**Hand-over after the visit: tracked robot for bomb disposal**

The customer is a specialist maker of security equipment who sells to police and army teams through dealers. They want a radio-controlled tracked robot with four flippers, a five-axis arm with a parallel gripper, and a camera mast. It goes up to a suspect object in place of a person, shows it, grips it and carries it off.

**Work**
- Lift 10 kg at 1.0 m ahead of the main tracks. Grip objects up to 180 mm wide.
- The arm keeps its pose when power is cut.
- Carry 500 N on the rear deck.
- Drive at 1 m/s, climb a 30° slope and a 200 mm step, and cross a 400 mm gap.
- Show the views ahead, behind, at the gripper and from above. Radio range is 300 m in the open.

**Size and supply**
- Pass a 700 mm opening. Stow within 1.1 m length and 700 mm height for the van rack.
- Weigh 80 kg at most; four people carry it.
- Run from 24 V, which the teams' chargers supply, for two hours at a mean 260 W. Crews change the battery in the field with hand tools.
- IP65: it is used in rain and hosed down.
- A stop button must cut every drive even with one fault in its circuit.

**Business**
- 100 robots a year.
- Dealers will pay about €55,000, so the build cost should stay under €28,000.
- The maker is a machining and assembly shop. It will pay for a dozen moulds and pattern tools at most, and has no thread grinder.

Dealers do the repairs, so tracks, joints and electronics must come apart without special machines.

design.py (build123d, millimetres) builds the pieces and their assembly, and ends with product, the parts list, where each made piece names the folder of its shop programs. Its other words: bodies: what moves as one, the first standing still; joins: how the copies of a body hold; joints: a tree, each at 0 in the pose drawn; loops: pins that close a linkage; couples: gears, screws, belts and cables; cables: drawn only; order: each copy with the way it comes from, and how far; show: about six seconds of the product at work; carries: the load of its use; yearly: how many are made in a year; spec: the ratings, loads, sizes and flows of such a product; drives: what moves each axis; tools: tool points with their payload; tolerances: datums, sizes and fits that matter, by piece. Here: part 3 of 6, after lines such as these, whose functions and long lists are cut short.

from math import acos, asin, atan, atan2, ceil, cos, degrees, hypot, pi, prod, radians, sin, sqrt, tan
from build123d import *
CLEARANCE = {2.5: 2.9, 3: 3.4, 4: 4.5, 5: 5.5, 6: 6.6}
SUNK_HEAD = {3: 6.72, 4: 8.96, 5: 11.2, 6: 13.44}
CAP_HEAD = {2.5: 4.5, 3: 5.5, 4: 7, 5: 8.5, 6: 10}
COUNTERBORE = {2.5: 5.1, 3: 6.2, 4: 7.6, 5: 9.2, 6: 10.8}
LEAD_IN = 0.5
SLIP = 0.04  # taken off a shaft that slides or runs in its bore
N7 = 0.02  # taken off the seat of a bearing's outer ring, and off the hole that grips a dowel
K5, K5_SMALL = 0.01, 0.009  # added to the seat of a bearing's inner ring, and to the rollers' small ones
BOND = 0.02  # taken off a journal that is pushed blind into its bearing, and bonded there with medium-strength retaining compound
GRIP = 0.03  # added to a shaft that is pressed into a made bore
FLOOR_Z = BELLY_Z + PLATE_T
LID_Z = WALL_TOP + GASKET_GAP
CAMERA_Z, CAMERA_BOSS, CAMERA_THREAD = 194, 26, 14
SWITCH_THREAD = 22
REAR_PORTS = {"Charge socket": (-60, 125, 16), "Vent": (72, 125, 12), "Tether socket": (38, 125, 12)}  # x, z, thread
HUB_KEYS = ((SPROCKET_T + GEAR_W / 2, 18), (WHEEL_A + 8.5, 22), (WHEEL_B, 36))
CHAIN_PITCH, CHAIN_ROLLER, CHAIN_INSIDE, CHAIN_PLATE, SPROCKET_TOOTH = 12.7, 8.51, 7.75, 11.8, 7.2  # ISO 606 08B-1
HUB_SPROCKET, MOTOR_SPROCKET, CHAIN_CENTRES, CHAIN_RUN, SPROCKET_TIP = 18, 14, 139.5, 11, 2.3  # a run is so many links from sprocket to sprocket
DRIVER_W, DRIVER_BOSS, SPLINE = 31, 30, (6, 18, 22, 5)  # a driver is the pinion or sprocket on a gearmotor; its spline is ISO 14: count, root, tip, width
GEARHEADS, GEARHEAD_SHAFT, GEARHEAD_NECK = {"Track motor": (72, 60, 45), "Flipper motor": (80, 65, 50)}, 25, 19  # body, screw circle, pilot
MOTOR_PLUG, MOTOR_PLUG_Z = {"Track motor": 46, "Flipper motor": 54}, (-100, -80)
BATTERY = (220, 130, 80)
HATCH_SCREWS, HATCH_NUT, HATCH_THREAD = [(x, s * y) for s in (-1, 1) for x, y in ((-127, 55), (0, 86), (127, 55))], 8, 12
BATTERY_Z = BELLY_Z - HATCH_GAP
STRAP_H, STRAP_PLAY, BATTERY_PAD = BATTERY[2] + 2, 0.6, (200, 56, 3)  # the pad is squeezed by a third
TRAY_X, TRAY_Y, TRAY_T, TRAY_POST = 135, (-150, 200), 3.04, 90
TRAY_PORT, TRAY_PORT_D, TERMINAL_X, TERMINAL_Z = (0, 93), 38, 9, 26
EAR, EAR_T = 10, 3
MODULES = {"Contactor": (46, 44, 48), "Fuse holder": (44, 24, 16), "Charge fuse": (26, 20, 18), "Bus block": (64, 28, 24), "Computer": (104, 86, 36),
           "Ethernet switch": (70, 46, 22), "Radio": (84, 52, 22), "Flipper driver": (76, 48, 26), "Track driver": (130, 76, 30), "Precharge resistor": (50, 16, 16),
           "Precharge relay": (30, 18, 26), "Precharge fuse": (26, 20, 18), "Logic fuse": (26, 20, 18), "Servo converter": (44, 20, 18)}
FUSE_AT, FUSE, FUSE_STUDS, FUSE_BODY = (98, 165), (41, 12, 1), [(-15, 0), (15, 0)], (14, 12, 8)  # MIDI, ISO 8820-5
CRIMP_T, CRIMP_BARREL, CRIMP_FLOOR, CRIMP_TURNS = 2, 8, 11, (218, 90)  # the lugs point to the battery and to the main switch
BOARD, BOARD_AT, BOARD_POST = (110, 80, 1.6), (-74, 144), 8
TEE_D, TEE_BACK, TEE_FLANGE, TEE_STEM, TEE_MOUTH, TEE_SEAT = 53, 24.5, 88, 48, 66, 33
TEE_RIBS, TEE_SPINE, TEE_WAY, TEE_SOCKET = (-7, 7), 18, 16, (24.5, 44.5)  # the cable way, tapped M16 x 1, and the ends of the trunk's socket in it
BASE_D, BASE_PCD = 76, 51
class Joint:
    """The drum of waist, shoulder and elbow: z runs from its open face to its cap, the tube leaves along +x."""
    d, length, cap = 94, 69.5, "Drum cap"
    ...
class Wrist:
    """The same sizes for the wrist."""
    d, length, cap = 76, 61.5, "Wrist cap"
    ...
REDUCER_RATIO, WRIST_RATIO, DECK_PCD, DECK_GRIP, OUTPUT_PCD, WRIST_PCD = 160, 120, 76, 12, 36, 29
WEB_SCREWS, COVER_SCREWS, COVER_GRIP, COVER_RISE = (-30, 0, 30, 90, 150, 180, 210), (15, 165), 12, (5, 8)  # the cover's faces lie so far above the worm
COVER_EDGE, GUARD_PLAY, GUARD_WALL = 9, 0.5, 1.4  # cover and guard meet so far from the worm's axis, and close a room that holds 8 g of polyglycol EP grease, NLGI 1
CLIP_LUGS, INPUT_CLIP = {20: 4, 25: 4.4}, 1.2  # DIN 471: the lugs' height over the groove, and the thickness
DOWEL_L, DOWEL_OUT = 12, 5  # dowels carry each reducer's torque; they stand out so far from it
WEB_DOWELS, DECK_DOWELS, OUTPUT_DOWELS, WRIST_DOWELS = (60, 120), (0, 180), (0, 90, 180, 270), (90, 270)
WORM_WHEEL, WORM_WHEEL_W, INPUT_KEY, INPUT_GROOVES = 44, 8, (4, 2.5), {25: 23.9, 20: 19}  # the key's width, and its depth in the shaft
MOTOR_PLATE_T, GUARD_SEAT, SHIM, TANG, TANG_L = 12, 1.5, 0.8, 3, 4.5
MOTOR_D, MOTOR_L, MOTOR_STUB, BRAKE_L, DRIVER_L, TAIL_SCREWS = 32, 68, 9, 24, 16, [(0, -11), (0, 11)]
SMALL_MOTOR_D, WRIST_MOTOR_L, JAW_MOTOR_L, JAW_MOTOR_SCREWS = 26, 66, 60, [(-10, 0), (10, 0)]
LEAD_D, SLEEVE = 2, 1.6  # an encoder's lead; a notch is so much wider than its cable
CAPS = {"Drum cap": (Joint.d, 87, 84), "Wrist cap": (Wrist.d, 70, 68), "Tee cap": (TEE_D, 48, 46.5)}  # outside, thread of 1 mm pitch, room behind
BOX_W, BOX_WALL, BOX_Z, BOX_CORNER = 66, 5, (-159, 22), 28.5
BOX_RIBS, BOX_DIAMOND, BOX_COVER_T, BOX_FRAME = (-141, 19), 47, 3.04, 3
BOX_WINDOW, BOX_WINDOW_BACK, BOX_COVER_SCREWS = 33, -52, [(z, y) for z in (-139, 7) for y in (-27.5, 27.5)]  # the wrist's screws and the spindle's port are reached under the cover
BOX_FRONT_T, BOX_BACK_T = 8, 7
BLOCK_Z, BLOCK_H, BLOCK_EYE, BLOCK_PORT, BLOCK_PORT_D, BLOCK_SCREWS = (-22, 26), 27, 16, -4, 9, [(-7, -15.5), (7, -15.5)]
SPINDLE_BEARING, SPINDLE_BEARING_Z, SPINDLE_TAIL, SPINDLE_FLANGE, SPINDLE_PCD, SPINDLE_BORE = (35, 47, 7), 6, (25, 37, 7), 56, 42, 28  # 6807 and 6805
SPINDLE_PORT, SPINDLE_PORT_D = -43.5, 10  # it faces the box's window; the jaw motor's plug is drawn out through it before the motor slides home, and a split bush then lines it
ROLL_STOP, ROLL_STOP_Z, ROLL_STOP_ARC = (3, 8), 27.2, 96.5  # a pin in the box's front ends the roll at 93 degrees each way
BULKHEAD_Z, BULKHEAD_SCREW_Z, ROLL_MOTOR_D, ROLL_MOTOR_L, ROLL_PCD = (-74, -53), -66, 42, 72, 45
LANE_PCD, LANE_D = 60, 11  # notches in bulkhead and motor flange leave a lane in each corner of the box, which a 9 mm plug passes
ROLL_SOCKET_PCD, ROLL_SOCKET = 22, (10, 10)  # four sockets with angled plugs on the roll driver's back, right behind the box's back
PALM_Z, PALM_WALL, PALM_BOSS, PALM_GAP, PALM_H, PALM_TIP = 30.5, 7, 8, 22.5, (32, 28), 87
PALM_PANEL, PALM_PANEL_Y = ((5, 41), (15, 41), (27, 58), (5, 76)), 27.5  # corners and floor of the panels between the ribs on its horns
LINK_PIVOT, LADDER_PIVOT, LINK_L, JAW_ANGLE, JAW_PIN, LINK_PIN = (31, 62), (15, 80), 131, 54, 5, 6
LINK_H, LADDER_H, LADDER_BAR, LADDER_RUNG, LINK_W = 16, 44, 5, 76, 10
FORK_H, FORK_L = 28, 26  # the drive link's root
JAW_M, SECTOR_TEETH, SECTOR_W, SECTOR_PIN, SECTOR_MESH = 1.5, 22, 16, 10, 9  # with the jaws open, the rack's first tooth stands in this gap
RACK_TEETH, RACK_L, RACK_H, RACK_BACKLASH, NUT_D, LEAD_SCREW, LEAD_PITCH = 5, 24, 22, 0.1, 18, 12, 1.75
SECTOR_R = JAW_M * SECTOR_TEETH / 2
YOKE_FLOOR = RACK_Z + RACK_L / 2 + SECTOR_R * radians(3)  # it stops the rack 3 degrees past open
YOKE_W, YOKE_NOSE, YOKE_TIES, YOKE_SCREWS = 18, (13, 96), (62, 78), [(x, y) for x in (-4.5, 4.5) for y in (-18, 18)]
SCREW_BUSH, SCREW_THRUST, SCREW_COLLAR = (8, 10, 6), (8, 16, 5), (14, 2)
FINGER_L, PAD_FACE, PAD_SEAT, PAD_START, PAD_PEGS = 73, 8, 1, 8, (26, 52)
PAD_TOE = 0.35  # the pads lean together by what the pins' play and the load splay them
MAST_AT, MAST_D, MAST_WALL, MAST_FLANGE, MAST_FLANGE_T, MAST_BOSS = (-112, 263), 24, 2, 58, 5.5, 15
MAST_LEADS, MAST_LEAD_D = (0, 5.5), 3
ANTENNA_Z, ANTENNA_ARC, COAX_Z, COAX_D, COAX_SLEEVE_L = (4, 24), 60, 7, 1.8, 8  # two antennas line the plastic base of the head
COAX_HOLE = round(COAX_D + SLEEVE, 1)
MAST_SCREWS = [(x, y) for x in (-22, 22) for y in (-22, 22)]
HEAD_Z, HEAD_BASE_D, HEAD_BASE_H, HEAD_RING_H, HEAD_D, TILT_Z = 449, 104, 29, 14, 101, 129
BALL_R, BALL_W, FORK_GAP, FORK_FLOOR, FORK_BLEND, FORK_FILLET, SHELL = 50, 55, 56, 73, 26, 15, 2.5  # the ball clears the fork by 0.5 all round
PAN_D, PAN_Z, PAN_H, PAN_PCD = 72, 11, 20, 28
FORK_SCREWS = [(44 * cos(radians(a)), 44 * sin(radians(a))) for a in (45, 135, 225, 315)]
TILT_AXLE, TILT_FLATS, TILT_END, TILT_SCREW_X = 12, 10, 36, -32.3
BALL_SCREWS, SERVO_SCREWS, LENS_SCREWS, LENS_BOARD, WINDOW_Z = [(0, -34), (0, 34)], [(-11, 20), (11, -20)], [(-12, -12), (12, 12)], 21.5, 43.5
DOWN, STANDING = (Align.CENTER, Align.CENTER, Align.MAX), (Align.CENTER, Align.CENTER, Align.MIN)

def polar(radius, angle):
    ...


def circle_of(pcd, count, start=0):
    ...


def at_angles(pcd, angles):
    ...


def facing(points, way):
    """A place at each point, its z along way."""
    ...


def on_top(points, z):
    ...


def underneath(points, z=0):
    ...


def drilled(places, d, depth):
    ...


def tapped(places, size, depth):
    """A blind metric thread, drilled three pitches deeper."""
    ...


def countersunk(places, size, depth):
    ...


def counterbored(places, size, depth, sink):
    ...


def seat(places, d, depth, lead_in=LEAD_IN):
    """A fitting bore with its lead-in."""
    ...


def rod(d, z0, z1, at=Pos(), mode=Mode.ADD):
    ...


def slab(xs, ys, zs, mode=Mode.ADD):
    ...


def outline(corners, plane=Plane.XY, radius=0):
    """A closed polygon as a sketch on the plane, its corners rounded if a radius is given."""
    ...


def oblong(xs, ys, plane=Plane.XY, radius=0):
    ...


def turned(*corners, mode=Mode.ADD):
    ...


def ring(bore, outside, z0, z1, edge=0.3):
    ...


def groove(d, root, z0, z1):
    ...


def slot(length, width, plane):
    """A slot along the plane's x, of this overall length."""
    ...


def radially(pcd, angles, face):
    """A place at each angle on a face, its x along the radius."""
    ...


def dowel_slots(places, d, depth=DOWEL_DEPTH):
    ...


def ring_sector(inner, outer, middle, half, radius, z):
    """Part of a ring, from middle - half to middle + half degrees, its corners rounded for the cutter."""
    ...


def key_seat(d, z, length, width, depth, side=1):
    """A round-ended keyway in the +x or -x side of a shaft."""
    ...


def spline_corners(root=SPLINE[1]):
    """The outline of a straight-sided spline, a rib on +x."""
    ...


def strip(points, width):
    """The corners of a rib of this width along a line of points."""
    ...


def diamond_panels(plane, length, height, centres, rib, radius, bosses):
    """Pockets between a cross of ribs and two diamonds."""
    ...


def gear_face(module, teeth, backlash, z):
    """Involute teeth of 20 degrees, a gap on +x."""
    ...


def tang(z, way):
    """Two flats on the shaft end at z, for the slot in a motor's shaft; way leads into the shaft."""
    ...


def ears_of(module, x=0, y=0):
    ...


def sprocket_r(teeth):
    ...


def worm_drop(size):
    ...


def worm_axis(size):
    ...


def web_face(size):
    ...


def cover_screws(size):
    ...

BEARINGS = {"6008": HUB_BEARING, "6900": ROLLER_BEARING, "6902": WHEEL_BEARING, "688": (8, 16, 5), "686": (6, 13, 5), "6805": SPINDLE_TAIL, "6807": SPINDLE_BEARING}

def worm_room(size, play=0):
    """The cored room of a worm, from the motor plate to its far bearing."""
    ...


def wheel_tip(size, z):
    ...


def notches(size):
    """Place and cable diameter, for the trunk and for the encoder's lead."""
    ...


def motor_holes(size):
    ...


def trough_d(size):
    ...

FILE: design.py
def worm_guard(size):
    """It stands in the motor plate, on the bearing, and lies round the worm as a trough, open only to the wheel; z as on the worm."""
    d, bore, wall, end = BEARINGS[size.bearing][1], trough_d(size), GUARD_WALL, size.worm_half + 0.8
    with BuildPart() as guard:
        turned((0, size.worm_tip), (bore + 2 * wall, size.worm_tip), (bore + 2 * wall, end + wall, 0.8), (0, end + wall))
        slab((COVER_EDGE - 0.2, bore), (-bore, bore), (size.worm_tip, end + wall), Mode.SUBTRACT)
        slab((0, bore), (-10, -8), (size.worm_tip, end + wall))  # a lip that reaches the drum's wall under the wheel
        rod(d - 0.3, end, size.plate_x + GUARD_SEAT)
        rod(bore, size.worm_tip, end, mode=Mode.SUBTRACT)
        rod(d - 3, end, size.plate_x + GUARD_SEAT, mode=Mode.SUBTRACT)
        floor = Plane((worm_drop(size), size.unit_l + 0.4 - size.z, -size.unit_d / 2), (0, 0, 1), (0, -1, 0))
        extrude(slot(2 * size.unit_d + 0.8, size.unit_d + 0.8, floor), bore, mode=Mode.SUBTRACT)  # it slides in over the reducer's back, which is the trough's floor there
        if size is Joint:
            slab((0, 5), (-bore, -9), (size.worm_tip, end), Mode.SUBTRACT)  # blunts the wall beside that floor
        add(worm_room(size, 0.4).moved(worm_axis(size).inverse()), mode=Mode.INTERSECT)
    return guard.part


def make_worm_guard():
    return worm_guard(Joint)


def make_wrist_worm_guard():
    return worm_guard(Wrist)


def encoder_pegs(size):
    return circle_of(size.input_d + 12, 2, 45)


def gear_cover(size):
    """It roofs the worm wheel and its circlip, keeps the grease in by a narrow gap round the shaft, and carries the encoder's read head and a clip for the trunk; z as in the drum."""
    web, (low, top), outside = web_face(size), (size.z + rise for rise in COVER_RISE), CAPS[size.cap][2] - 0.4
    skirt, edge, (start, end) = 2 * wheel_tip(size, WORM_WHEEL_W / 2) + 1.6, COVER_EDGE - worm_drop(size), map(Vector, size.trunk_way[:2])
    lugs, clip_top = INPUT_GROOVES[size.input_d] + 2 * CLIP_LUGS[size.input_d], size.z + WORM_WHEEL_W / 2 + INPUT_CLIP
    clip = Location(Plane(start + (end - start) * ((6.6 - size.module * WORM_WHEEL / 2) / end.Y), (-end.Y, end.X, 0), end - start))
    with BuildPart() as cover:
        with Locations(clip * Pos(0, 0.35 * size.trunk, 0)):
            Box(size.trunk + 3.4, 20, 4, align=(Align.CENTER, Align.MAX, Align.CENTER))
        rod(size.trunk + 0.3, -3, 3, clip, Mode.SUBTRACT)
        rod(2 * outside, 0, low + 1, mode=Mode.SUBTRACT)
        rod(size.input_d + 18.6, 0, size.length, mode=Mode.SUBTRACT)
        turned((size.input_d + 1, clip_top + 1), (lugs + 3, clip_top + 1), (lugs + 3, low), (skirt, low), (skirt, web), (outside, web, LEAD_IN), (outside, top), (size.input_d + 1, top))
        slab((-outside, outside), (edge, -outside), (0, size.length), Mode.SUBTRACT)
        rod(trough_d(size), -size.worm_half - 1, size.worm_half + 1, worm_axis(size), Mode.SUBTRACT)
        for x, y in cover_screws(size):
            radial = Plane((x, y, web), (x, y, 0), (0, 0, 1))
            extrude(oblong((-9, 9), (-1.5, 1.5), radial), low - web, mode=Mode.SUBTRACT)
            for width, z in ((CLEARANCE[2.5], 0), (COUNTERBORE[2.5], COVER_GRIP)):
                extrude(slot(8 + width, width, radial.shift_origin(radial.origin + radial.x_dir * 4).offset(z)), top - web, mode=Mode.SUBTRACT)
        for x, y in encoder_pegs(size):
            rod(2.4, top, top + 2, Pos(x, y))
    return cover.part


def make_gear_cover():
    return gear_cover(Joint)


def make_wrist_gear_cover():
    return gear_cover(Wrist)


def cable_tube(size):
    """Pressed into a reducer's output, it keeps the cable off the spinning input, and brings the joint's angle back to the encoder; z as in the drum."""
    head, stem, end = size.hollow + 2 + GRIP, size.hollow - 1, size.z + COVER_RISE[1] + 2.5
    with BuildPart() as tube:
        turned((size.tube_bore, size.tube_start, 1), (head, size.tube_start, 0.3), (head, 5, LEAD_IN), (stem, 5), (stem, end, 0.2), (size.tube_bore, end, 0.5))
    return tube.part


def make_cable_tube():
    return cable_tube(Joint)


def make_wrist_cable_tube():
    return cable_tube(Wrist)


# ---------------------------------------------------------------- gripper: x across, y up, z forward from the wrist's axis
BOX_CORNERS = [(x * BOX_CORNER, y * BOX_CORNER) for x in (-1, 1) for y in (-1, 1)]
ROLL_MOTOR_HOLES, LANES = circle_of(ROLL_PCD, 4, 22.5), circle_of(LANE_PCD, 4, 45)


def octagon(half, cut):
    return [(sx * a, sy * b) for sx, sy, order in ((1, -1, 1), (1, 1, -1), (-1, 1, 1), (-1, -1, -1)) for a, b in ((half - cut, half), (half, half - cut))[::order]]


BOX_OUTSIDE, BOX_INSIDE = octagon(BOX_W / 2, 0.8), octagon(BOX_W / 2 - BOX_WALL, 6)


BOX_HOLE, BOX_SLOT = radially(WRIST_PCD, WRIST_DOWELS, Location(Plane((BOX_W / 2, 0, 0), (0, 0, 1), (1, 0, 0))))


def make_gripper_box():
    half, window = BOX_W / 2, (-BOX_WINDOW / 2, BOX_WINDOW / 2)
    with BuildPart() as box:
        extrude(outline(BOX_OUTSIDE, Plane.XY.offset(BOX_Z[0])), BOX_Z[1] - BOX_Z[0])
        extrude(outline(BOX_INSIDE, Plane.XY.offset(BOX_Z[0])), BOX_Z[1] - BOX_Z[0], mode=Mode.SUBTRACT)
        extrude(oblong(window, (BOX_WINDOW_BACK, window[1]), Plane.YZ.offset(-half), 5), BOX_WALL, mode=Mode.SUBTRACT)
        tapped(facing([(-half, y, z) for z, y in BOX_COVER_SCREWS], (-1, 0, 0)), 3, 6)
        countersunk(facing([(half - BOX_WALL, y, z) for z, y in circle_of(WRIST_PCD, 4, 45)], (-1, 0, 0)), 5, BOX_WALL)
        drilled([BOX_HOLE], Wrist.dowel + N7, BOX_WALL)
        dowel_slots([BOX_SLOT], Wrist.dowel, BOX_WALL)
        seat(facing([(half, 0, 0)], (1, 0, 0)), Wrist.hollow + 2.5, BOX_WALL)
        for s in (-1, 1):
            drilled(facing([(x, s * half, z) for x, z in BLOCK_SCREWS], (0, s, 0)), 3, BOX_WALL)
            drilled(facing([(0, s * half, BLOCK_PORT)], (0, s, 0)), BLOCK_PORT_D, BOX_WALL)
            countersunk(facing([(0, s * half, BULKHEAD_SCREW_Z)], (0, s, 0)), 4, BOX_WALL)
        tapped(on_top(BOX_CORNERS, BOX_Z[1]), 3, 8)
        tapped(underneath(BOX_CORNERS, BOX_Z[0]), 3, 8)
    return box.part


def make_box_cover():
    """x as the box's z, z outward from its side."""
    middle, length, half = sum(BOX_RIBS) / 2, BOX_RIBS[1] - BOX_RIBS[0], BOX_W / 2 - 0.8
    face, bosses = Plane.XY.shift_origin((middle, 0, 0)).offset(BOX_COVER_T), [(z - middle, y, 8.5) for z, y in BOX_COVER_SCREWS]
    with BuildPart() as cover:
        slab((BOX_RIBS[0] - BOX_FRAME, BOX_RIBS[1] + BOX_FRAME), (-half, half), (0, BOX_COVER_T))
        extrude(diamond_panels(face, length, BOX_W - 2 * BOX_FRAME, BOX_DIAMOND - 2, 2.6, 1.25, bosses), -1.5, mode=Mode.SUBTRACT)
        countersunk(on_top(BOX_COVER_SCREWS, BOX_COVER_T), 3, BOX_COVER_T)
    return cover.part


def box_end(z0, z1, land):
    """An end plate of the box, notched from z1 at its corners down to the land that the screws bear on."""
    extrude(outline(BOX_OUTSIDE, Plane.XY.offset(z0)), z1 - z0)
    for x, y in BOX_CORNERS:
        near, far = 1 - 3.8 / BOX_CORNER, 1.5
        extrude(outline([(x * a, y * b) for a, b in ((near, near), (far, near), (far, far), (near, far))], Plane.XY.offset(land), 3), z1 - land, mode=Mode.SUBTRACT)
    drilled(underneath(BOX_CORNERS, min(z0, z1)), CLEARANCE[3], abs(z1 - z0))


def make_box_front():
    face, (_, d, w) = BOX_Z[1] + BOX_FRONT_T, SPINDLE_BEARING
    with BuildPart() as front:
        box_end(BOX_Z[1], face, BOX_Z[1] + 3)
        turned((0, SPINDLE_BEARING_Z), (BOX_W - 2 * BOX_WALL - 0.3, SPINDLE_BEARING_Z, LEAD_IN), (BOX_W - 2 * BOX_WALL - 0.3, BOX_Z[1]), (0, BOX_Z[1]))
        seat(underneath([(0, 0)], SPINDLE_BEARING_Z), d - N7, w)
        drilled(on_top([(0, 0)], face), SPINDLE_FLANGE + 1, 5)
        seat(on_top([(0, 0)], face - 5), d, 6)
        drilled(on_top([(0, 0)], face), d - 4, face)
        drilled(facing([(BOX_W / 2, 0, ROLL_STOP_Z)], (1, 0, 0)), ROLL_STOP[0] - N7, ROLL_STOP[1])
    return front.part


def make_box_back():
    with BuildPart() as back:
        box_end(BOX_Z[0], BOX_Z[0] - BOX_BACK_T, BOX_Z[0] - 2)
        extrude(outline(octagon(22, 4), Plane.XY.offset(BOX_Z[0]), 5), 3 - BOX_BACK_T, mode=Mode.SUBTRACT)  # room for the motor's leads
    return back.part


def make_camera_block():
    """y = 0 lies on the box; the camera above and the lamp below have the same block."""
    with BuildPart() as block:
        extrude(outline([(-15, 0), (15, 0), (15, 2.5), (14, 2.5), (14, 7), (12, BLOCK_H), (-12, BLOCK_H), (-14, 7), (-14, 2.5), (-15, 2.5)], Plane.XY.offset(BLOCK_Z[0])), BLOCK_Z[1] - BLOCK_Z[0])
        drilled(on_top([(0, BLOCK_EYE)], BLOCK_Z[1]), 14, BLOCK_Z[1] - BLOCK_PORT + 5)
        drilled(facing([(0, 0, BLOCK_PORT)], (0, -1, 0)), BLOCK_PORT_D + 0.5, BLOCK_EYE - 1)
        counterbored(facing([(x, BLOCK_H, z) for x, z in BLOCK_SCREWS], (0, 1, 0)), 3, BLOCK_H, BLOCK_H - 11)
    return block.part


def make_bulkhead():
    (back, front), d = BULKHEAD_Z, BOX_W - 2 * BOX_WALL - 0.3
    with BuildPart() as bulkhead:
        turned((22, back, 0.3), (d, back, LEAD_IN), (d, front, LEAD_IN), (SPINDLE_TAIL[1] - N7, front, LEAD_IN), (SPINDLE_TAIL[1] - N7, front - 7), (32, front - 7),
               (32, front - 8), (26, front - 8), (26, back + 3), (22, back + 3))
        counterbored(on_top(ROLL_MOTOR_HOLES, front), 3, front - back, 9)
        drilled(on_top(LANES, front), LANE_D, front - back)
        for s in (-1, 1):
            tapped(facing([(0, s * d / 2, BULKHEAD_SCREW_Z)], (0, s, 0)), 4, 8.5)
    return bulkhead.part


def make_roll_spindle():
    d, tail, end = SPINDLE_BEARING[0] + K5, BULKHEAD_Z[1], BULKHEAD_Z[0] + 4
    with BuildPart() as spindle:
        turned((0, end), (SPINDLE_TAIL[0] - BOND, end, LEAD_IN), (SPINDLE_TAIL[0] - BOND, tail), (28.5, tail), (28.5, tail + 1), (d, tail + 1, LEAD_IN), (d, PALM_Z - 5), (SPINDLE_FLANGE, PALM_Z - 5, 0.3), (SPINDLE_FLANGE, PALM_Z, 0.3),
               (SPINDLE_BORE, PALM_Z, LEAD_IN), (SPINDLE_BORE, PALM_Z - 10), (SPINDLE_BORE - 1, PALM_Z - 10), (SPINDLE_BORE - 1, tail + 4), (0, tail + 4))
        groove(d, 33, SPINDLE_BEARING_Z - 1.6, SPINDLE_BEARING_Z)
        slab((-15, 15), (-3, 3), (end, end + 8), Mode.SUBTRACT)
        drilled(on_top(circle_of(SPINDLE_PCD, 4, 45), PALM_Z), 3, 5)
        extrude(ring_sector(BOX_W / 2 - ROLL_STOP[1] - 0.5, SPINDLE_FLANGE, 0, ROLL_STOP_ARC, 1.25, PALM_Z - 5), 5, mode=Mode.SUBTRACT)
        drilled(facing([(-d / 2, 0, SPINDLE_PORT)], (-1, 0, 0)), SPINDLE_PORT_D, 8)
    return spindle.part


def make_palm():
    wall, (x, z) = PALM_Z + PALM_WALL, LINK_PIVOT
    plan = [(19, PALM_Z), (19, wall), (x + 6.5, z - 7), (x + 6.5, z + 5), (LADDER_PIVOT[0] + 5, PALM_TIP)]
    side = [(PALM_GAP, wall), (PALM_GAP, PALM_TIP), (PALM_H[1], PALM_TIP), (PALM_H[0], wall), (PALM_H[0], PALM_Z)]
    with BuildPart() as palm:
        extrude(outline(plan + [(-x, z) for x, z in plan[::-1]], Plane.XZ), 40, both=True)
        fillet([e for e in palm.edges().filter_by(Axis.Y) if abs(e.center().Z - wall) < 0.01], 7.5)
        extrude(outline(side + [(-y, z) for y, z in side[::-1]], Plane.YZ), 40, both=True, mode=Mode.INTERSECT)
        turned((0, PALM_Z - PALM_BOSS), (SPINDLE_BORE - SLIP, PALM_Z - PALM_BOSS, LEAD_IN), (SPINDLE_BORE - SLIP, PALM_Z), (0, PALM_Z))
        drilled(on_top([(0, 0)], wall), SCREW_BUSH[1], PALM_WALL + PALM_BOSS)
        drilled(on_top(JAW_MOTOR_SCREWS, wall), CLEARANCE[2.5], PALM_WALL + PALM_BOSS)
        countersunk(on_top(circle_of(SPINDLE_PCD, 4, 45), wall), 3, PALM_WALL)
        countersunk(underneath(YOKE_SCREWS, PALM_Z), 3, PALM_WALL)
        for (x, z), d in ((LINK_PIVOT, LINK_PIN), (LADDER_PIVOT, JAW_PIN)):
            drilled(facing([(s * x, PALM_H[0], z) for s in (-1, 1)], (0, 1, 0)), d - N7, 2 * PALM_H[0])
        for s in (-1, 1):
            for side in (-1, 1):
                extrude(outline([(side * x, z) for x, z in PALM_PANEL], Plane.XZ.offset(s * PALM_PANEL_Y), 2.9), s * PALM_GAP, mode=Mode.SUBTRACT)
            counterbored(facing([(0, s * PALM_H[0], z) for z in YOKE_TIES], (0, s, 0)), 3, PALM_H[0] - PALM_GAP, PALM_H[0] - PALM_GAP - 3)
    return palm.part


THRUST_Z, COLLAR_Z = YOKE_FLOOR + 0.5, PALM_Z + PALM_WALL + 1.1  # the lead screw's shoulders


def make_yoke():
    """Its legs guide the rack, its floor stops it, and its nose takes the lead screw's thrust."""
    wall, half, nose = PALM_Z + PALM_WALL, PALM_GAP - SLIP / 2, YOKE_NOSE[1]
    side = [(half, wall), (half, PALM_TIP), YOKE_NOSE]
    with BuildPart() as yoke:
        extrude(outline(side + [(-y, z) for y, z in side[::-1]], Plane.YZ), YOKE_W / 2, both=True)
        slab((-YOKE_W, YOKE_W), (-NUT_D / 2, NUT_D / 2), (wall, YOKE_FLOOR), Mode.SUBTRACT)
        drilled(underneath([(0, 0)], YOKE_FLOOR), SCREW_THRUST[1], THRUST_Z + SCREW_THRUST[2] - YOKE_FLOOR)
        seat(on_top([(0, 0)], nose), SCREW_BUSH[1], nose - YOKE_FLOOR, 0.3)
        tapped(underneath(YOKE_SCREWS, wall), 3, 10)
        for s in (-1, 1):
            tapped(facing([(0, s * half, z) for z in YOKE_TIES], (0, s, 0)), 3, 8)
    return yoke.part


def make_lead_screw():
    """z as in the gripper."""
    start, end, journal, (collar, width) = PALM_Z - PALM_BOSS + 0.7, YOKE_NOSE[1], SCREW_BUSH[0] - SLIP, SCREW_COLLAR
    with BuildPart() as screw:
        turned((0, start), (journal, start, LEAD_IN), (journal, COLLAR_Z), (collar, COLLAR_Z, 0.3), (collar, COLLAR_Z + width), (LEAD_SCREW, COLLAR_Z + width),
               (LEAD_SCREW, THRUST_Z, 0.6), (journal, THRUST_Z), (journal, end, LEAD_IN), (0, end))
        groove(collar, 9.5, COLLAR_Z + width, COLLAR_Z + width + 3)
        tang(start, 1)
    return screw.part


def make_lead_nut():
    """A barrel that floats in the rack; its thread runs along y."""
    d, half = NUT_D - 0.15, NUT_D / 2 - 0.15
    with BuildPart() as nut:
        turned((0, -half), (d, -half, LEAD_IN), (d, half, LEAD_IN), (0, half))
        drilled(facing([(0, d, 0)], (0, 1, 0)), LEAD_SCREW, 2 * d)
    return nut.part


RACK_PITCH_X = LINK_PIVOT[0] - SECTOR_R


def make_rack():
    """The origin lies in its middle; it runs along z, with a channel for the yoke's leg above and below."""
    tip, root, slope = RACK_PITCH_X + JAW_M, RACK_PITCH_X - 1.25 * JAW_M, tan(radians(20))
    half_gap = lambda x: (pi * JAW_M / 2 + RACK_BACKLASH) / 2 + (x - RACK_PITCH_X) * slope
    with BuildPart() as rack:
        Box(2 * tip, RACK_H, RACK_L)
        for s in (-1, 1):
            for k in range(RACK_TEETH + 1):
                z = (k - RACK_TEETH / 2) * pi * JAW_M
                extrude(outline([(s * x, z + t * half_gap(x)) for x, t in ((root, -1), (tip + 1, -1), (tip + 1, 1), (root, 1))], Plane.XZ), RACK_H, both=True, mode=Mode.SUBTRACT)
            slab((-YOKE_W / 2 - 0.1, YOKE_W / 2 + 0.1), (s * (NUT_D / 2 - 0.1), s * RACK_H), (-RACK_L, RACK_L), Mode.SUBTRACT)
        drilled(facing([(0, RACK_H, 0)], (0, 1, 0)), NUT_D, 2 * RACK_H)
        rod(LEAD_SCREW + 0.5, -RACK_L, RACK_L, mode=Mode.SUBTRACT)
    return rack.part


SECTOR_BLANK = [polar(r, a) for r, a in ((14.4, -20), (14.4, 0), (14.4, 20), (21.6, 85), (22, 120), (22, 154), (7.6, 248), (7.6, 292))]


def make_sector():
    """Its tail points along the link, and takes a cross pin."""
    with BuildPart() as sector:
        extrude(gear_face(JAW_M, SECTOR_TEETH, RACK_BACKLASH, -SECTOR_W / 2), SECTOR_W)
        extrude(outline(SECTOR_BLANK), SECTOR_W, both=True, mode=Mode.INTERSECT)
        drilled(on_top([(0, 0)], SECTOR_W / 2), LINK_PIN + 0.03, SECTOR_W)
        drilled(on_top([(SECTOR_PIN, 0)], SECTOR_W / 2), JAW_PIN + 0.03, SECTOR_W)
    return sector.part


def link_outline(z):
    return slot(LINK_L + LINK_W, LINK_W, Plane.XY.shift_origin((LINK_L / 2, 0, 0)).offset(z))


def make_drive_link():
    """Its forked root holds the sector, and fills the palm's gap, so that the pivot pin is loaded in shear."""
    with BuildPart() as link:
        extrude(link_outline(0), PALM_GAP - 0.1, both=True)
        for s in (-1, 1):
            for start, z in ((LINK_W / 2, FORK_H / 2), (FORK_L, LINK_H / 2)):
                slab((start, 2 * LINK_L), (-LINK_W, LINK_W), (s * z, s * PALM_GAP), Mode.SUBTRACT)
        extrude(oblong((-LINK_W, SECTOR_PIN + 7.5), (-SECTOR_W / 2 - 0.1, SECTOR_W / 2 + 0.1), Plane.XZ, 2.9), LINK_W, both=True, mode=Mode.SUBTRACT)
        for x, d in ((0, LINK_PIN + 0.03), (SECTOR_PIN, JAW_PIN - N7), (LINK_L, JAW_PIN + 0.03)):
            drilled(on_top([(x, 0)], PALM_GAP), d, 2 * PALM_GAP)
    return link.part

def make_ladder_link():
    inside = LADDER_H / 2 - LADDER_BAR
    with BuildPart() as link:
        extrude(link_outline(-LADDER_H / 2), LADDER_H)
        for a, b in ((-20, LADDER_RUNG - 4), (LADDER_RUNG + 4, LINK_L + 20)):
            extrude(outline([(a, -inside), (b, -inside), (b, inside), (a, inside)], Plane.XZ, 2.1), LINK_W, both=True, mode=Mode.SUBTRACT)
        drilled(on_top([(0, 0), (LINK_L, 0)], LADDER_H / 2), JAW_PIN + 0.03, LADDER_H)
    return link.part


FINGER_EYE = (LINK_PIVOT[0] - LADDER_PIVOT[0], LINK_PIVOT[1] - LADDER_PIVOT[1])
PAD_PLACE = Pos(-PAD_SEAT, PAD_START) * Rot(0, 0, PAD_TOE) * Location(Plane((0, 0, 0), (0, 1, 0), (-1, 0, 0)))


def make_finger():
    """The origin lies on the ladder's pin: x outward, y forward."""
    (ex, ey), half, ear, fork = FINGER_EYE, LADDER_H / 2, LADDER_H / 2 - LADDER_BAR - 0.1, (-LINK_H / 2 - 0.1, LINK_H / 2 + 0.1)
    on_seat = lambda y: (-PAD_SEAT - (y - PAD_START) * tan(radians(PAD_TOE)), y)
    plan = [on_seat(FINGER_L), on_seat(5), (-5.5, 1), (-5.5, -4), (ex - 7, ey - 3), (ex - 3, ey - 7), (ex + 4, ey - 7), (ex + 7.5, ey - 1), (9, 13), (5, FINGER_L)]
    with BuildPart() as finger:
        extrude(outline(plan), half, both=True)
        fillet([e for e in finger.edges().filter_by(Axis.Z) if hypot(e.center().X - plan[1][0], e.center().Y - plan[1][1]) < 0.01], 6.5)
        for s in (-1, 1):
            extrude(oblong((-20, 7), (-40, 6), Plane.XY.offset(s * ear), 3.3), s * LADDER_BAR * 2, mode=Mode.SUBTRACT)
        extrude(oblong((-40, -7), fork, Plane.YZ, 3.3), 30, both=True, mode=Mode.SUBTRACT)
        extrude(oblong((-20, 12), fork, Plane.YZ.offset(6), 3.3), 20, mode=Mode.SUBTRACT)
        drilled(on_top([(0, 0), FINGER_EYE], half), JAW_PIN - N7, LADDER_H)
        drilled([PAD_PLACE * Pos(y - PAD_START, 0) for y in PAD_PEGS], 4, 3)
    return finger.part


def make_finger_pad():
    """x along the finger, z toward the other jaw: two low ridges between rows of teeth, and two pegs behind."""
    length, h, half, rows = FINGER_L - 1 - PAD_START, PAD_FACE - PAD_SEAT, LADDER_H / 2 - 1, (-16.8, -5.6, 5.6, 16.8)
    with BuildPart() as pad:
        extrude(oblong((0, length), (-half, half)), h - 3, taper=1)
        crown = Plane.XY.offset(h - 3)
        for xs in ((0.5, 12), (length - 12, length - 0.5)):
            for y in rows:
                extrude(oblong(xs, (y - 4, y + 4), crown), 3, taper=20)
        for xs in ((24, 30), (length - 30, length - 24)):
            extrude(oblong(xs, (0.5 - half, half - 0.5), crown), 1, taper=45)
        for y in PAD_PEGS:
            rod(3.9, -2.2, 0, Pos(y - PAD_START, 0))
    return pad.part


# ---------------------------------------------------------------- mast and camera head
MAST_FOOT_Z = LID_Z - MAST_FLANGE_T - MAST_BOSS + 2


def make_mast_tube():
    with BuildPart() as tube:
        length = HEAD_Z + MAST_BOSS - 2 - MAST_FOOT_Z
        turned((MAST_D - 2 * MAST_WALL, 0), (MAST_D, 0), (MAST_D, length), (MAST_D - 2 * MAST_WALL, length))
        drilled(facing([(0, MAST_D / 2, HEAD_Z + COAX_Z - MAST_FOOT_Z)], (0, 1, 0)), COAX_HOLE, MAST_D)
    return tube.part


def make_mast_flange():
    """One under the lid, one under the head: the tube comes in at z = 0."""
    half, top = MAST_FLANGE / 2, MAST_FLANGE_T + MAST_BOSS
    with BuildPart() as flange:
        extrude(outline([(-half, -half), (half, -half), (half, half), (-half, half)], radius=4), MAST_FLANGE_T)
        rod(36, 0, top)
        seat(underneath([(0, 0)]), MAST_D + 0.2, top - 2)
        rod(MAST_D - 6, 0, top, mode=Mode.SUBTRACT)
        drilled(underneath(MAST_SCREWS), CLEARANCE[4], MAST_FLANGE_T)
        drilled(facing([(18, 0, top - 8)], (1, 0, 0)), 5, 8)
        drilled(facing([(0, 18, MAST_FLANGE_T + COAX_Z)], (0, 1, 0)), COAX_HOLE, 36)  # the antennas' leads are sealed in here
    return flange.part


def make_head_base():
    with BuildPart() as base:
        turned((37, 0), (HEAD_BASE_D, 0, 0.8), (HEAD_BASE_D, HEAD_BASE_H), (HEAD_BASE_D - 2 * SHELL, HEAD_BASE_H), (HEAD_BASE_D - 2 * SHELL, 3), (37, 3))
        for x, y in MAST_SCREWS:
            rod(11, 0, PAN_Z, Pos(x, y))
        drilled(underneath(MAST_SCREWS), CLEARANCE[4], PAN_Z)
    return base.part


PAN_TOP, RING_TOP = PAN_Z + PAN_H + 4, HEAD_BASE_H + HEAD_RING_H


def make_pan_ring():
    with BuildPart() as ring_:
        turned((12, PAN_TOP), (HEAD_BASE_D - 2 * SHELL, PAN_TOP), (HEAD_BASE_D - 2 * SHELL, HEAD_BASE_H + 0.6), (HEAD_BASE_D, HEAD_BASE_H + 0.6), (HEAD_BASE_D, RING_TOP, 0.8), (12, RING_TOP, 1.5))
        drilled(on_top(circle_of(PAN_PCD, 4, 45) + FORK_SCREWS, RING_TOP), CLEARANCE[3], RING_TOP - PAN_TOP)
    return ring_.part


def bullet(d):
    """The head's body: a cylinder from the ring up to the tilt axis, under a half sphere."""
    with BuildSketch(Plane.XZ) as half:
        with BuildLine():
            Polyline((0, TILT_Z + d / 2), (0, RING_TOP), (d / 2, RING_TOP), (d / 2, TILT_Z))
            RadiusArc((d / 2, TILT_Z), (0, TILT_Z + d / 2), -d / 2)
        make_face()
    return half.sketch


def fork_gap(wall):
    """The room between the cheeks: hollowed for the ball, round-bottomed in front, and squarer behind, where the ball slides in."""
    half, floor = FORK_GAP / 2 + wall, FORK_FLOOR - wall
    with BuildPart() as gap:
        with Locations((0, 0, TILT_Z)):
            Sphere(BALL_R + 0.5 + wall)
        slab((-half, half), (-HEAD_D, 0), (floor, FORK_FLOOR + FORK_BLEND + 2), Mode.INTERSECT)
        for radius, reach in ((FORK_BLEND, HEAD_D), (FORK_FILLET, -HEAD_D)):
            extrude(outline([(-half, floor), (half, floor), (half, 300), (-half, 300)], Plane.XZ, radius + wall), reach)
    return gap.part


def make_camera_fork():
    with BuildPart() as room:
        revolve(bullet(HEAD_D - 2 * SHELL), Axis.Z)
        add(fork_gap(SHELL), mode=Mode.SUBTRACT)
        for s in (-1, 1):  # seats of the tilt axle
            slab((s * FORK_GAP / 2, s * (TILT_END + (3 if s < 0 else -2))), (-10, HEAD_D), (TILT_Z - 11, TILT_Z + 8), Mode.SUBTRACT)
        for x, y in FORK_SCREWS:
            rod(10, RING_TOP, RING_TOP + 14, Pos(x, y), Mode.SUBTRACT)
    with BuildPart() as fork:
        revolve(bullet(HEAD_D), Axis.Z)
        add(fork_gap(0), mode=Mode.SUBTRACT)
        add(room.part, mode=Mode.SUBTRACT)
        slab((-TILT_END - 0.3, TILT_END + 0.3), (-TILT_AXLE / 2 - 0.1, HEAD_D), (TILT_Z - TILT_FLATS / 2, TILT_Z + TILT_FLATS / 2 + 0.2), Mode.SUBTRACT)
        drilled(underneath([(TILT_SCREW_X, 0)], TILT_Z - 11), CLEARANCE[3], 7)
        drilled(underneath([(TILT_SCREW_X - 0.5, 0)], RING_TOP), 6.5, TILT_Z - 11 - RING_TOP)
        drilled(underneath(FORK_SCREWS, RING_TOP), 2.3, 11)
    return fork.part


def ball_half():
    """Half of the camera ball: x is the tilt axis, z points away from the seam."""
    with BuildPart() as room:
        Sphere(BALL_R - SHELL)
        Box(BALL_W - 2 * SHELL, 2 * BALL_R, 2 * BALL_R, mode=Mode.INTERSECT)
        for x, y in BALL_SCREWS:
            rod(11, -BALL_R, BALL_R, Pos(x, y), Mode.SUBTRACT)
    with BuildPart() as half:
        Sphere(BALL_R)
        Box(BALL_W, 2 * BALL_R + 2, BALL_R + 1, align=STANDING, mode=Mode.INTERSECT)
        add(room.part, mode=Mode.SUBTRACT)
        rod(TILT_AXLE + 1, -BALL_W, BALL_W, Rot(0, 90, 0), Mode.SUBTRACT)
    return half.part


def make_ball_front():
    with BuildPart() as half:
        add(ball_half())
        rod(42, WINDOW_Z - 3.5, WINDOW_Z + 1)
        for points, foot in ((SERVO_SCREWS, 14), (LENS_SCREWS, LENS_BOARD + 1.6)):
            for x, y in points:
                rod(7, foot, sqrt((BALL_R - 0.4) ** 2 - (hypot(x, y) + 3.5) ** 2), Pos(x, y))
            drilled(underneath(points, foot), 2.3, 11)
        drilled(underneath(BALL_SCREWS), 2.3, 11)
        drilled(on_top([(0, 0)], BALL_R + 1), 37, BALL_R + 1 - WINDOW_Z)
        drilled(on_top([(0, 0)], BALL_R), 22, 12)
    return half.part


def make_ball_back():
    with BuildPart() as half:
        add(ball_half())
        counterbored(on_top(BALL_SCREWS, BALL_R), 3, BALL_R, BALL_R - 4)
    return half.part


# ---------------------------------------------------------------- bought parts
SOCKET = {2.5: 2, 3: 2.5, 4: 3, 5: 4, 6: 5}


def hexagon(across, z0, z1, mode=Mode.ADD):
    extrude(outline([polar(across / sqrt(3), 60 * k) for k in range(6)], Plane.XY.offset(z0)), z1 - z0, mode=mode)


def fastener(name):
    """A screw by its name: its origin lies in the face that bears on the work, or in the socket's end of a countersunk or set screw."""
    kind, size = name.rsplit(" ", 1)
    d, length = (float(v) for v in size.lstrip("M").split("x"))
    shank = [(0, -length), (d * 0.78, -length), (d, 0.12 * d - length)]
    with BuildPart() as screw:
        if kind == "Cap screw":
            turned(*shank, (d, 0), (CAP_HEAD[d], 0), (CAP_HEAD[d], d, d / 10), (0, d))
            hexagon(SOCKET[d], 0.45 * d, d, Mode.SUBTRACT)
        elif kind == "Countersunk screw":
            turned(*shank, (d, (d - SUNK_HEAD[d]) / 2), (SUNK_HEAD[d], 0), (0, 0))
            hexagon(SOCKET[d] * 0.8, -0.44 * d, 0, Mode.SUBTRACT)
        elif kind == "Set screw":
            turned(*shank, (d, 0), (0, 0))
            hexagon(d / 2, -d / 2, 0, Mode.SUBTRACT)
        else:
            height = (0.55 if kind == "Button screw" else 0.83) * d
            turned(*shank, (d, 0), (1.9 * d, 0), (1.9 * d, 0.2 * height), (1.6 * d, 0.7 * height), (d, height), (0, height))
            hexagon(0.6 * d, height / 3, height, Mode.SUBTRACT)
    return screw.part


def plain_ring(bore, outside, width, edge=0.2):
    with BuildPart() as piece:
        ring(bore, outside, 0, width, edge)
    return piece.part


def bearing_ring(number, which):
    bore, outside, width = BEARINGS[number]
    split = bore + 0.32 * (outside - bore)
    with BuildPart() as piece:
        if which == "inner":
            ring(bore, split, 0, width, 0.1)
        else:
            race = outside - 0.3 * (outside - bore)
            turned((split + 0.1, 0.3), (race, 0.3), (race, 0), (outside, 0, 0.2), (outside, width, 0.2), (race, width), (race, width - 0.3), (split + 0.1, width - 0.3))
    return piece.part


def lip_seal(shaft, outside, width):
    with BuildPart() as seal:
        turned((shaft + 2, 0), (outside, 0, 0.4), (outside, width), (outside - 3, width), (outside - 3, 1.2), (shaft + 3, 1.2), (shaft + 3, width - 0.5), (shaft + 1, width - 0.5), (shaft, width - 1.5))
    return seal.part


def circlip(root, outside, thickness, lug=0):
    with BuildPart() as clip:
        ring(root, outside, 0, thickness, 0.1)
        if lug:
            extrude(ring_sector(root / 2 + 0.5, root / 2 + lug, 180, 24, 1, 0), thickness)
            drilled(underneath(at_angles(root + lug + 0.4, (165, 195))), 2, thickness)
        slab((-outside, 0), (-1.5, 1.5), (0, thickness), Mode.SUBTRACT)
    return clip.part


def flanged_bush(bore, outside, length, flange, thickness):
    """The flange lies above z = 0."""
    with BuildPart() as bush:
        turned((bore, -length), (outside, -length, 0.3), (outside, 0), (flange, 0), (flange, thickness), (bore, thickness, 0.2))
    return bush.part


def parallel_key(width, height, length):
    """It stands on z = 0, along x."""
    with BuildPart() as key:
        extrude(slot(length, width, Plane.XY), height)
    return key.part


def make_sprocket_key():
    """Form AB: its +x end is round, and the other square."""
    length = HUB_KEYS[0][1]
    with BuildPart() as key:
        extrude(slot(length, 8, Plane.XY), 7)
        slab((-length / 2, 0), (-4, 4), (0, 7))
    return key.part


def make_square_key():
    with BuildPart() as key:
        Box(WORM_WHEEL_W, INPUT_KEY[0], INPUT_KEY[0], align=STANDING)
    return key.part


def dowel(d, length):
    with BuildPart() as pin:
        turned((0, 0), (d, 0, d / 10), (d, length, d / 10), (0, length))
    return pin.part


def o_ring(bore, cord):
    with BuildPart() as seal:
        Torus((bore + cord) / 2, cord / 2)
    return seal.part


def make_nut():
    with BuildPart() as nut:
        hexagon(10, 0, 5.2)
        rod(6, 0, 5.2, mode=Mode.SUBTRACT)
    return nut.part


def make_hatch_nut():
    """Pressed into the belly from inside; z = 0 is the end of its shank, on which the hatch stops."""
    shank, head = HATCH_NUT + 2 * GRIP, FLOOR_Z - BATTERY_Z
    with BuildPart() as nut:
        turned((5, 0), (shank, 0, 0.3), (shank, head), (11, head), (11, HATCH_THREAD + 2, 1), (0, HATCH_THREAD + 2), (0, HATCH_THREAD), (5, HATCH_THREAD))
    return nut.part


def make_tray_post():
    with BuildPart() as post:
        hexagon(8, 0, TRAY_POST)
        drilled(on_top([(0, 0)], TRAY_POST) + underneath([(0, 0)]), 4, 12)
    return post.part


def make_board_post():
    with BuildPart() as post:
        hexagon(5.5, 0, BOARD_POST)
        rod(3, -5, 0)
        drilled(on_top([(0, 0)], BOARD_POST), 3, 6)
    return post.part


def gearmotor(name, length, plug_angle):
    """A planetary gearmotor with brake and encoder: its face lies at z = 0, its body below."""
    (d, pcd, pilot), bore = GEARHEADS[name], GEARHEAD_SHAFT + 0.1
    with BuildPart() as case:
        turned((0, -length), (58, -length, 2), (58, 26 - length), (69, 26 - length, 1), (69, -70), (d, -70, 1), (d, 0, 1), (pilot, 0), (pilot, 4, LEAD_IN), (bore, 4), (bore, -20), (0, -20))
        with Locations(Rot(0, 0, plug_angle)):
            slab((30, MOTOR_PLUG[name] + 6), (-8, 8), MOTOR_PLUG_Z)
        drilled(on_top(circle_of(pcd, 4, 45), 0), 6, 14)
    return case.part


def make_gearmotor_shaft():
    end = GEARHEAD_NECK + DRIVER_W - 0.3
    with BuildPart() as shaft:
        rod(GEARHEAD_SHAFT, -19.9, GEARHEAD_NECK)
        extrude(outline([(0.998 * x, 0.998 * y) for x, y in spline_corners()], Plane.XY.offset(GEARHEAD_NECK)), end - GEARHEAD_NECK)
        drilled(on_top([(0, 0)], end), 5, 13)
    return shaft.part


def make_drive_chain():
    """The hub's sprocket lies at the origin, the motor's on +x."""
    on_hub = [polar(sprocket_r(HUB_SPROCKET), 180 + 360 * k / HUB_SPROCKET) for k in range(-5, 6)]
    on_motor = [(CHAIN_CENTRES + x, y) for x, y in (polar(sprocket_r(MOTOR_SPROCKET), 360 * k / MOTOR_SPROCKET) for k in range(-3, 4))]
    between = lambda a, b: [tuple(p + (q - p) * k / CHAIN_RUN for p, q in zip(a, b)) for k in range(1, CHAIN_RUN)]
    pins = on_hub + between(on_hub[-1], on_motor[0]) + on_motor + between(on_motor[-1], on_hub[0])
    links = list(zip(pins, pins[1:] + pins[:1]))
    with BuildPart() as chain:
        with Locations(*pins):
            Cylinder(CHAIN_ROLLER / 2, CHAIN_INSIDE + 1)
            Cylinder(2.2, 17)
        for z, row in ((CHAIN_INSIDE / 2, links[::2]), (CHAIN_INSIDE / 2 + 1.7, links[1::2])):
            with BuildSketch(Plane.XY.offset(z), Plane.XY.offset(-z - 1.6)):
                for a, b in row:
                    SlotCenterPoint(((a[0] + b[0]) / 2, (a[1] + b[1]) / 2), b, CHAIN_PLATE)
            extrude(amount=1.6)
    return chain.part


def make_battery():
    with BuildPart() as pack:
        Box(*BATTERY, align=STANDING)
        fillet(pack.edges().group_by(Axis.Z)[-1], 4)
        drilled(facing([(x, BATTERY[1] / 2, TERMINAL_Z) for x in (-TERMINAL_X, TERMINAL_X)], (0, 1, 0)), 8, 13)
    return pack.part


def make_battery_plug():
    """z = 0 lies on the battery's socket."""
    with BuildPart() as plug:
        extrude(slot(2 * TERMINAL_X + 14, 14, Plane.XY), 8)
        for x in (-TERMINAL_X, TERMINAL_X):
            rod(8 + GRIP, -12, 0, Pos(x, 0))
    return plug.part


def make_fuse_holder():
    with BuildPart() as holder:
        add(module("Fuse holder"))
        tapped(on_top(FUSE_STUDS, MODULES["Fuse holder"][2]), 5, 11)
    return holder.part


def make_main_fuse():
    with BuildPart() as fuse:
        Box(*FUSE, align=STANDING)
        Box(*FUSE_BODY, align=STANDING)
        drilled(underneath(FUSE_STUDS), CLEARANCE[5], FUSE[2])
    return fuse.part


def make_cable_lug():
    """Its barrel points along x."""
    barrel = Pos(0, 0, CRIMP_BARREL / 2) * Rot(0, 90, 0)
    with BuildPart() as lug:
        rod(11, 0, CRIMP_T)
        slab((0, 10), (-3, 3), (0, CRIMP_T))
        rod(CRIMP_BARREL - 0.4, 8, 20, barrel)
        rod(6.1, CRIMP_FLOOR, 20, barrel, Mode.SUBTRACT)
        drilled(underneath([(0, 0)]), CLEARANCE[5], CRIMP_T)
    return lug.part


def make_battery_pad():
    with BuildPart() as pad:
        Box(*BATTERY_PAD, align=STANDING)
    return pad.part


def module(name):
    """A boxed unit with two screw ears; drivers and the computer have cooling fins."""
    length, width, height = MODULES[name]
    with BuildPart() as unit:
        Box(length, width, height, align=STANDING)
        fillet(unit.edges().filter_by(Axis.Z), 3)
        Box(length + 2 * EAR, 16, EAR_T, align=STANDING)
        drilled(underneath(ears_of(name)), CLEARANCE[3], EAR_T)
        if "driver" in name or name == "Computer":
            with Locations((0, 0, height)), GridLocations(8, 0, int(length / 8) - 1, 1):
                Box(4.5, width, 7, align=DOWN, mode=Mode.SUBTRACT)
    return unit.part


def panel_part(thread, depth, *head):
    """Something that screws into an end plate from outside: its head's corners, and its threaded body below z = 0."""
    with BuildPart() as piece:
        turned((0, -depth), (thread, -depth, 0.6), (thread, 0), *head)
    return piece.part


def make_drive_camera():
    return panel_part(CAMERA_THREAD, 10, (20, 0), (20, 1.5, 0.4), (12, 1.5), (11, 0.6), (6, 0.6), (5, 0), (0, 0.4))


def make_stop_button():
    return panel_part(SWITCH_THREAD, 42, (30, 0), (30, 5), (18, 5), (18, 10), (38, 10, 1), (38, 17, 4), (0, 19))


def make_main_switch():
    return panel_part(SWITCH_THREAD, 42, (30, 0), (30, 5, 1), (20, 5), (18, 16, 1), (0, 16))


def make_charge_socket():
    return panel_part(REAR_PORTS["Charge socket"][2], 22, (23, 0), (23, 3), (20, 3), (20, 14, 1), (0, 14))


def make_vent():
    return panel_part(REAR_PORTS["Vent"][2], 10, (17, 0), (17, 7, 1.5), (0, 7))


def make_tether_socket():
    return panel_part(REAR_PORTS["Tether socket"][2], 20, (17, 0), (17, 3), (15, 3), (15, 13, 1), (0, 13))


def make_antenna():
    """A foil dipole, stuck to the inside of the head's base about +x."""
    r = HEAD_BASE_D / 2 - SHELL - 0.02
    with BuildPart() as foil:
        revolve(oblong((r - 0.6, r), ANTENNA_Z, Plane.XZ.rotated((0, 0, -ANTENNA_ARC / 2))), Axis.Z, ANTENNA_ARC)
    return foil.part


def make_headlamp():
    with BuildPart() as lamp:
        turned((0, -20), (27.6, -20, 1), (27.6, 0), (34.2, 0), (34.2, 2), (27, 2), (20, -5), (8, -10), (5, -10), (4, -8), (0, -7.5))
    return lamp.part


def make_lamp_glass():
    with BuildPart() as glass:
        turned((0, 0), (34.2, 0, 0.2), (34.2, 3, 0.2), (0, 3))
    return glass.part


def bullet_unit():
    with BuildPart() as unit:
        turned((0, -22), (14, -22, 0.5), (14, 0, 0.3), (11, 0), (8, -1.5), (0, -1))
    return unit.part


def reducer(size):
    """The circular spline and the outer ring of the crossed-roller bearing; z as in the drum."""
    d, length, bore, neck = size.unit_d, size.unit_l, size.output_d + 0.1, size.input_d + 5.1
    with BuildPart() as case:
        turned((bore, 0), (d, 0, LEAD_IN), (d, length, LEAD_IN), (neck, length), (neck, length - 4), (bore, length - 4), (bore, 10), (bore + 6, 7), (bore, 4))
        drilled(on_top(at_angles(size.web_pcd, WEB_SCREWS), length), size.web_screw, 11)
        drilled(on_top(at_angles(size.web_pcd, WEB_DOWELS), length), size.dowel, DOWEL_L - DOWEL_OUT)
        if size is Joint:
            drilled(underneath(circle_of(DECK_PCD, 8, 22.5)), 4, 11)
            drilled(underneath(at_angles(DECK_PCD, DECK_DOWELS)), size.dowel, DOWEL_L - DOWEL_OUT)
    return case.part


OUTPUT_SCREWS = {Joint: {6: circle_of(OUTPUT_PCD, 6), 5: circle_of(BASE_PCD, 8, 22.5)}, Wrist: {5: circle_of(WRIST_PCD, 4, 45)}}
OUTPUT_PINS = {Joint: at_angles(BASE_PCD, OUTPUT_DOWELS), Wrist: at_angles(WRIST_PCD, WRIST_DOWELS)}


def reducer_output(size):
    """The flexspline cup on its output flange."""
    d, face, end, bore = size.output_d, -size.output_l, size.unit_l - 4.1, size.hollow + 2
    with BuildPart() as output:
        turned((bore, face, 1), (d, face, LEAD_IN), (d, 4), (d + 6, 7), (d, 10), (d, end), (d - 2, end), (d - 2, 6), (bore, 6))
        for screw, points in OUTPUT_SCREWS[size].items():
            drilled(underneath(points, face), screw, 10)
        drilled(underneath(OUTPUT_PINS[size], face), size.dowel, DOWEL_L - DOWEL_OUT)
    return output.part


def wave_generator(size):
    d, cam, back, (shoulder, end) = size.input_d, size.output_d - 2.1, size.unit_l - 4.1, (size.z + s * WORM_WHEEL_W / 2 for s in (-1, 1))
    with BuildPart() as shaft:
        turned((size.hollow, 6.1, 1), (d + 5, 6.1), (d + 5, back - 10), (cam, back - 10), (cam, back), (d + 5, back), (d + 5, shoulder), (d, shoulder), (d, end + 3, LEAD_IN), (size.hollow, end + 3, 1))
        groove(d, INPUT_GROOVES[d], end, end + 1.3)
        key_seat(d, end, 2 * WORM_WHEEL_W + INPUT_KEY[0], *INPUT_KEY)
    return shaft.part


def encoder_board(size):
    with BuildPart() as board:
        ring(size.input_d, size.input_d + 18, 0, 2, 0.1)
        drilled(underneath(encoder_pegs(size)), 2.7, 2)
    return board.part


def encoder_magnet(size):
    """The worm wheel passes over it."""
    return plain_ring(size.hollow - 0.96, size.input_d - 1, 3)


def worm_shim(size):
    d = BEARINGS[size.bearing][1]
    return plain_ring(d - 3, d - 0.2, SHIM, 0.1)


def split_sleeve(cable_d, length=MOTOR_PLATE_T):
    with BuildPart() as sleeve:
        ring(cable_d + 0.1, cable_d + SLEEVE - 0.06, 0, length, 0.2)
        slab((0, cable_d), (-0.1, 0.1), (0, length), Mode.SUBTRACT)
    return sleeve.part


def make_spindle_sleeve():
    with BuildPart() as sleeve:
        ring(7, SPINDLE_PORT_D - 2 * GRIP, 0, 3.5, 0.2)
        slab((0, SPINDLE_PORT_D), (-0.1, 0.1), (0, 3.5), Mode.SUBTRACT)
    return sleeve.part


def make_trunk_socket():
    """It screws into the tee's cable way, until its hexagon bears on the floor of the tube's seat; z as along the tee's stem."""
    (face, tail), back = TEE_SOCKET, TEE_SEAT + 4
    with BuildPart() as socket:
        turned((0, face), (TEE_WAY, face, 0.6), (TEE_WAY, back), (11, back), (8, tail), (0, tail))
        hexagon(18, TEE_SEAT, back)
    return socket.part


def thrust_washer(which):
    """A ball thrust bearing's shaft washer, or its housing washer with the balls."""
    bore, outside, height = SCREW_THRUST
    with BuildPart() as washer:
        ring(bore, outside - 0.2, 0, 1.5, 0.1) if which == "shaft" else ring(bore + 0.2, outside - 0.02, 1.55, height, 0.1)
    return washer.part


def motor_case(d, length, holes, size):
    """Its face lies at z = 0, its body above."""
    with BuildPart() as case:
        turned((9.7, 0), (d, 0, LEAD_IN), (d, length * 0.55), (d - 0.8, length * 0.55), (d - 0.8, length, LEAD_IN), (0, length), (0, 12), (9.7, 12))
        drilled(underneath(holes), size, 7)
    return case.part


def make_joint_motor():
    with BuildPart() as case:
        add(motor_case(MOTOR_D, MOTOR_L, motor_holes(Joint), Joint.motor_screw))
        drilled(on_top(TAIL_SCREWS, MOTOR_L), 2.5, 7)
        drilled(on_top([(0, 0)], MOTOR_L), 5.1, MOTOR_L)
    return case.part


def make_slotted_shaft():
    """The output of the small motors: its slot takes the tang of a worm or of the lead screw."""
    with BuildPart() as shaft:
        turned((0, -5), (9.6, -5, 0.3), (9.6, 11.9), (0, 11.9))
        slab((-TANG / 2 - 0.02, TANG / 2 + 0.02), (-6, 6), (-5, 0), Mode.SUBTRACT)
    return shaft.part


def make_joint_motor_shaft():
    """Its rear stub has a flat for the brake's hub."""
    with BuildPart() as shaft:
        add(make_slotted_shaft())
        rod(5, 11, MOTOR_L + MOTOR_STUB)
        slab((2, 3), (-3, 3), (MOTOR_L, MOTOR_L + MOTOR_STUB), Mode.SUBTRACT)
    return shaft.part


def make_brake_hub():
    with BuildPart() as hub:
        ring(5.02, 12, 0.1, MOTOR_STUB, 0.1)
        slab((2.02, 4), (-2, 2), (0.1, MOTOR_STUB))
    return hub.part


def tail_unit(length, steps):
    with BuildPart() as unit:
        turned((0, MOTOR_STUB + 0.1), (12.1, MOTOR_STUB + 0.1), (12.1, 0), (MOTOR_D - 1, 0, 0.4), (MOTOR_D - 1, length, 0.4), (0, length))
        for z in steps:
            groove(MOTOR_D, MOTOR_D - 3, z, z + 1.5)
        drilled(underneath(TAIL_SCREWS), CLEARANCE[2.5], length)
    return unit.part


def sockets(size, z0, z1):
    """A driver's sockets, in line with the notches of its motor plate."""
    for (x, y), cable_d in notches(size):
        at = (x - size.drop + worm_drop(size), y)
        extrude(outline(strip([(at[0] / 2, at[1] / 2), at], cable_d + 1), Plane.XY.offset(z0)), z1 - z0)
        rod(cable_d + 1.2, z0, z1, Pos(*at))


def make_joint_driver():
    with BuildPart() as driver:
        add(tail_unit(DRIVER_L, (3, 7, 11)))
        sockets(Joint, 0, DRIVER_L)
        drilled(underneath(TAIL_SCREWS), CLEARANCE[2.5], DRIVER_L)
    return driver.part


def make_wrist_motor():
    with BuildPart() as case:
        add(motor_case(SMALL_MOTOR_D, WRIST_MOTOR_L, motor_holes(Wrist), Wrist.motor_screw))
        sockets(Wrist, WRIST_MOTOR_L - 10, WRIST_MOTOR_L)
    return case.part


def make_roll_motor():
    with BuildPart() as case:
        turned((0, -ROLL_MOTOR_L), (ROLL_MOTOR_D - 4, -ROLL_MOTOR_L, 1), (ROLL_MOTOR_D - 4, -44), (ROLL_MOTOR_D, -44, 1), (ROLL_MOTOR_D, -8), (52, -8, LEAD_IN), (52, 0, LEAD_IN), (22 - SLIP, 0), (22 - SLIP, 2),
               (12.1, 2), (12.1, -12), (0, -12))
        drilled(on_top(LANES, 0), LANE_D, 8)
        with Locations(*underneath(circle_of(ROLL_SOCKET_PCD, 4, 45), -ROLL_MOTOR_L)):
            Cylinder(ROLL_SOCKET[0] / 2, ROLL_SOCKET[1], align=STANDING)
        drilled(on_top(ROLL_MOTOR_HOLES, 0), 3, 8)
    return case.part


def make_roll_motor_shaft():
    with BuildPart() as shaft:
        turned((0, -11.9), (12, -11.9), (12, 11.5, 0.4), (0, 11.5))
        for s in (-1, 1):
            slab((-7, 7), (s * 2.98, s * 7), (3.5, 12), Mode.SUBTRACT)
    return shaft.part

def make_mast_grommet():
    """Its collar lies above z = 0, on the mast flange."""
    with BuildPart() as grommet:
        turned((15, -4, 0.3), (MAST_D - 6 + 2 * GRIP, -4, 0.3), (MAST_D - 6 + 2 * GRIP, 0), (22, 0), (22, 1, 0.3), (15, 1, 0.6))
    return grommet.part


def make_mast_gland():
    """A rubber plug that seals the mast round its two leads; its collar lies above z = 0."""
    with BuildPart() as gland:
        turned((0, -2), (MAST_D - 5, -2, 0.6), (MAST_D - 5, 0), (22, 0), (22, 1, 0.3), (0, 1))
        drilled(on_top([(x, 0) for x in MAST_LEADS], 1), MAST_LEAD_D, 3)
    return gland.part
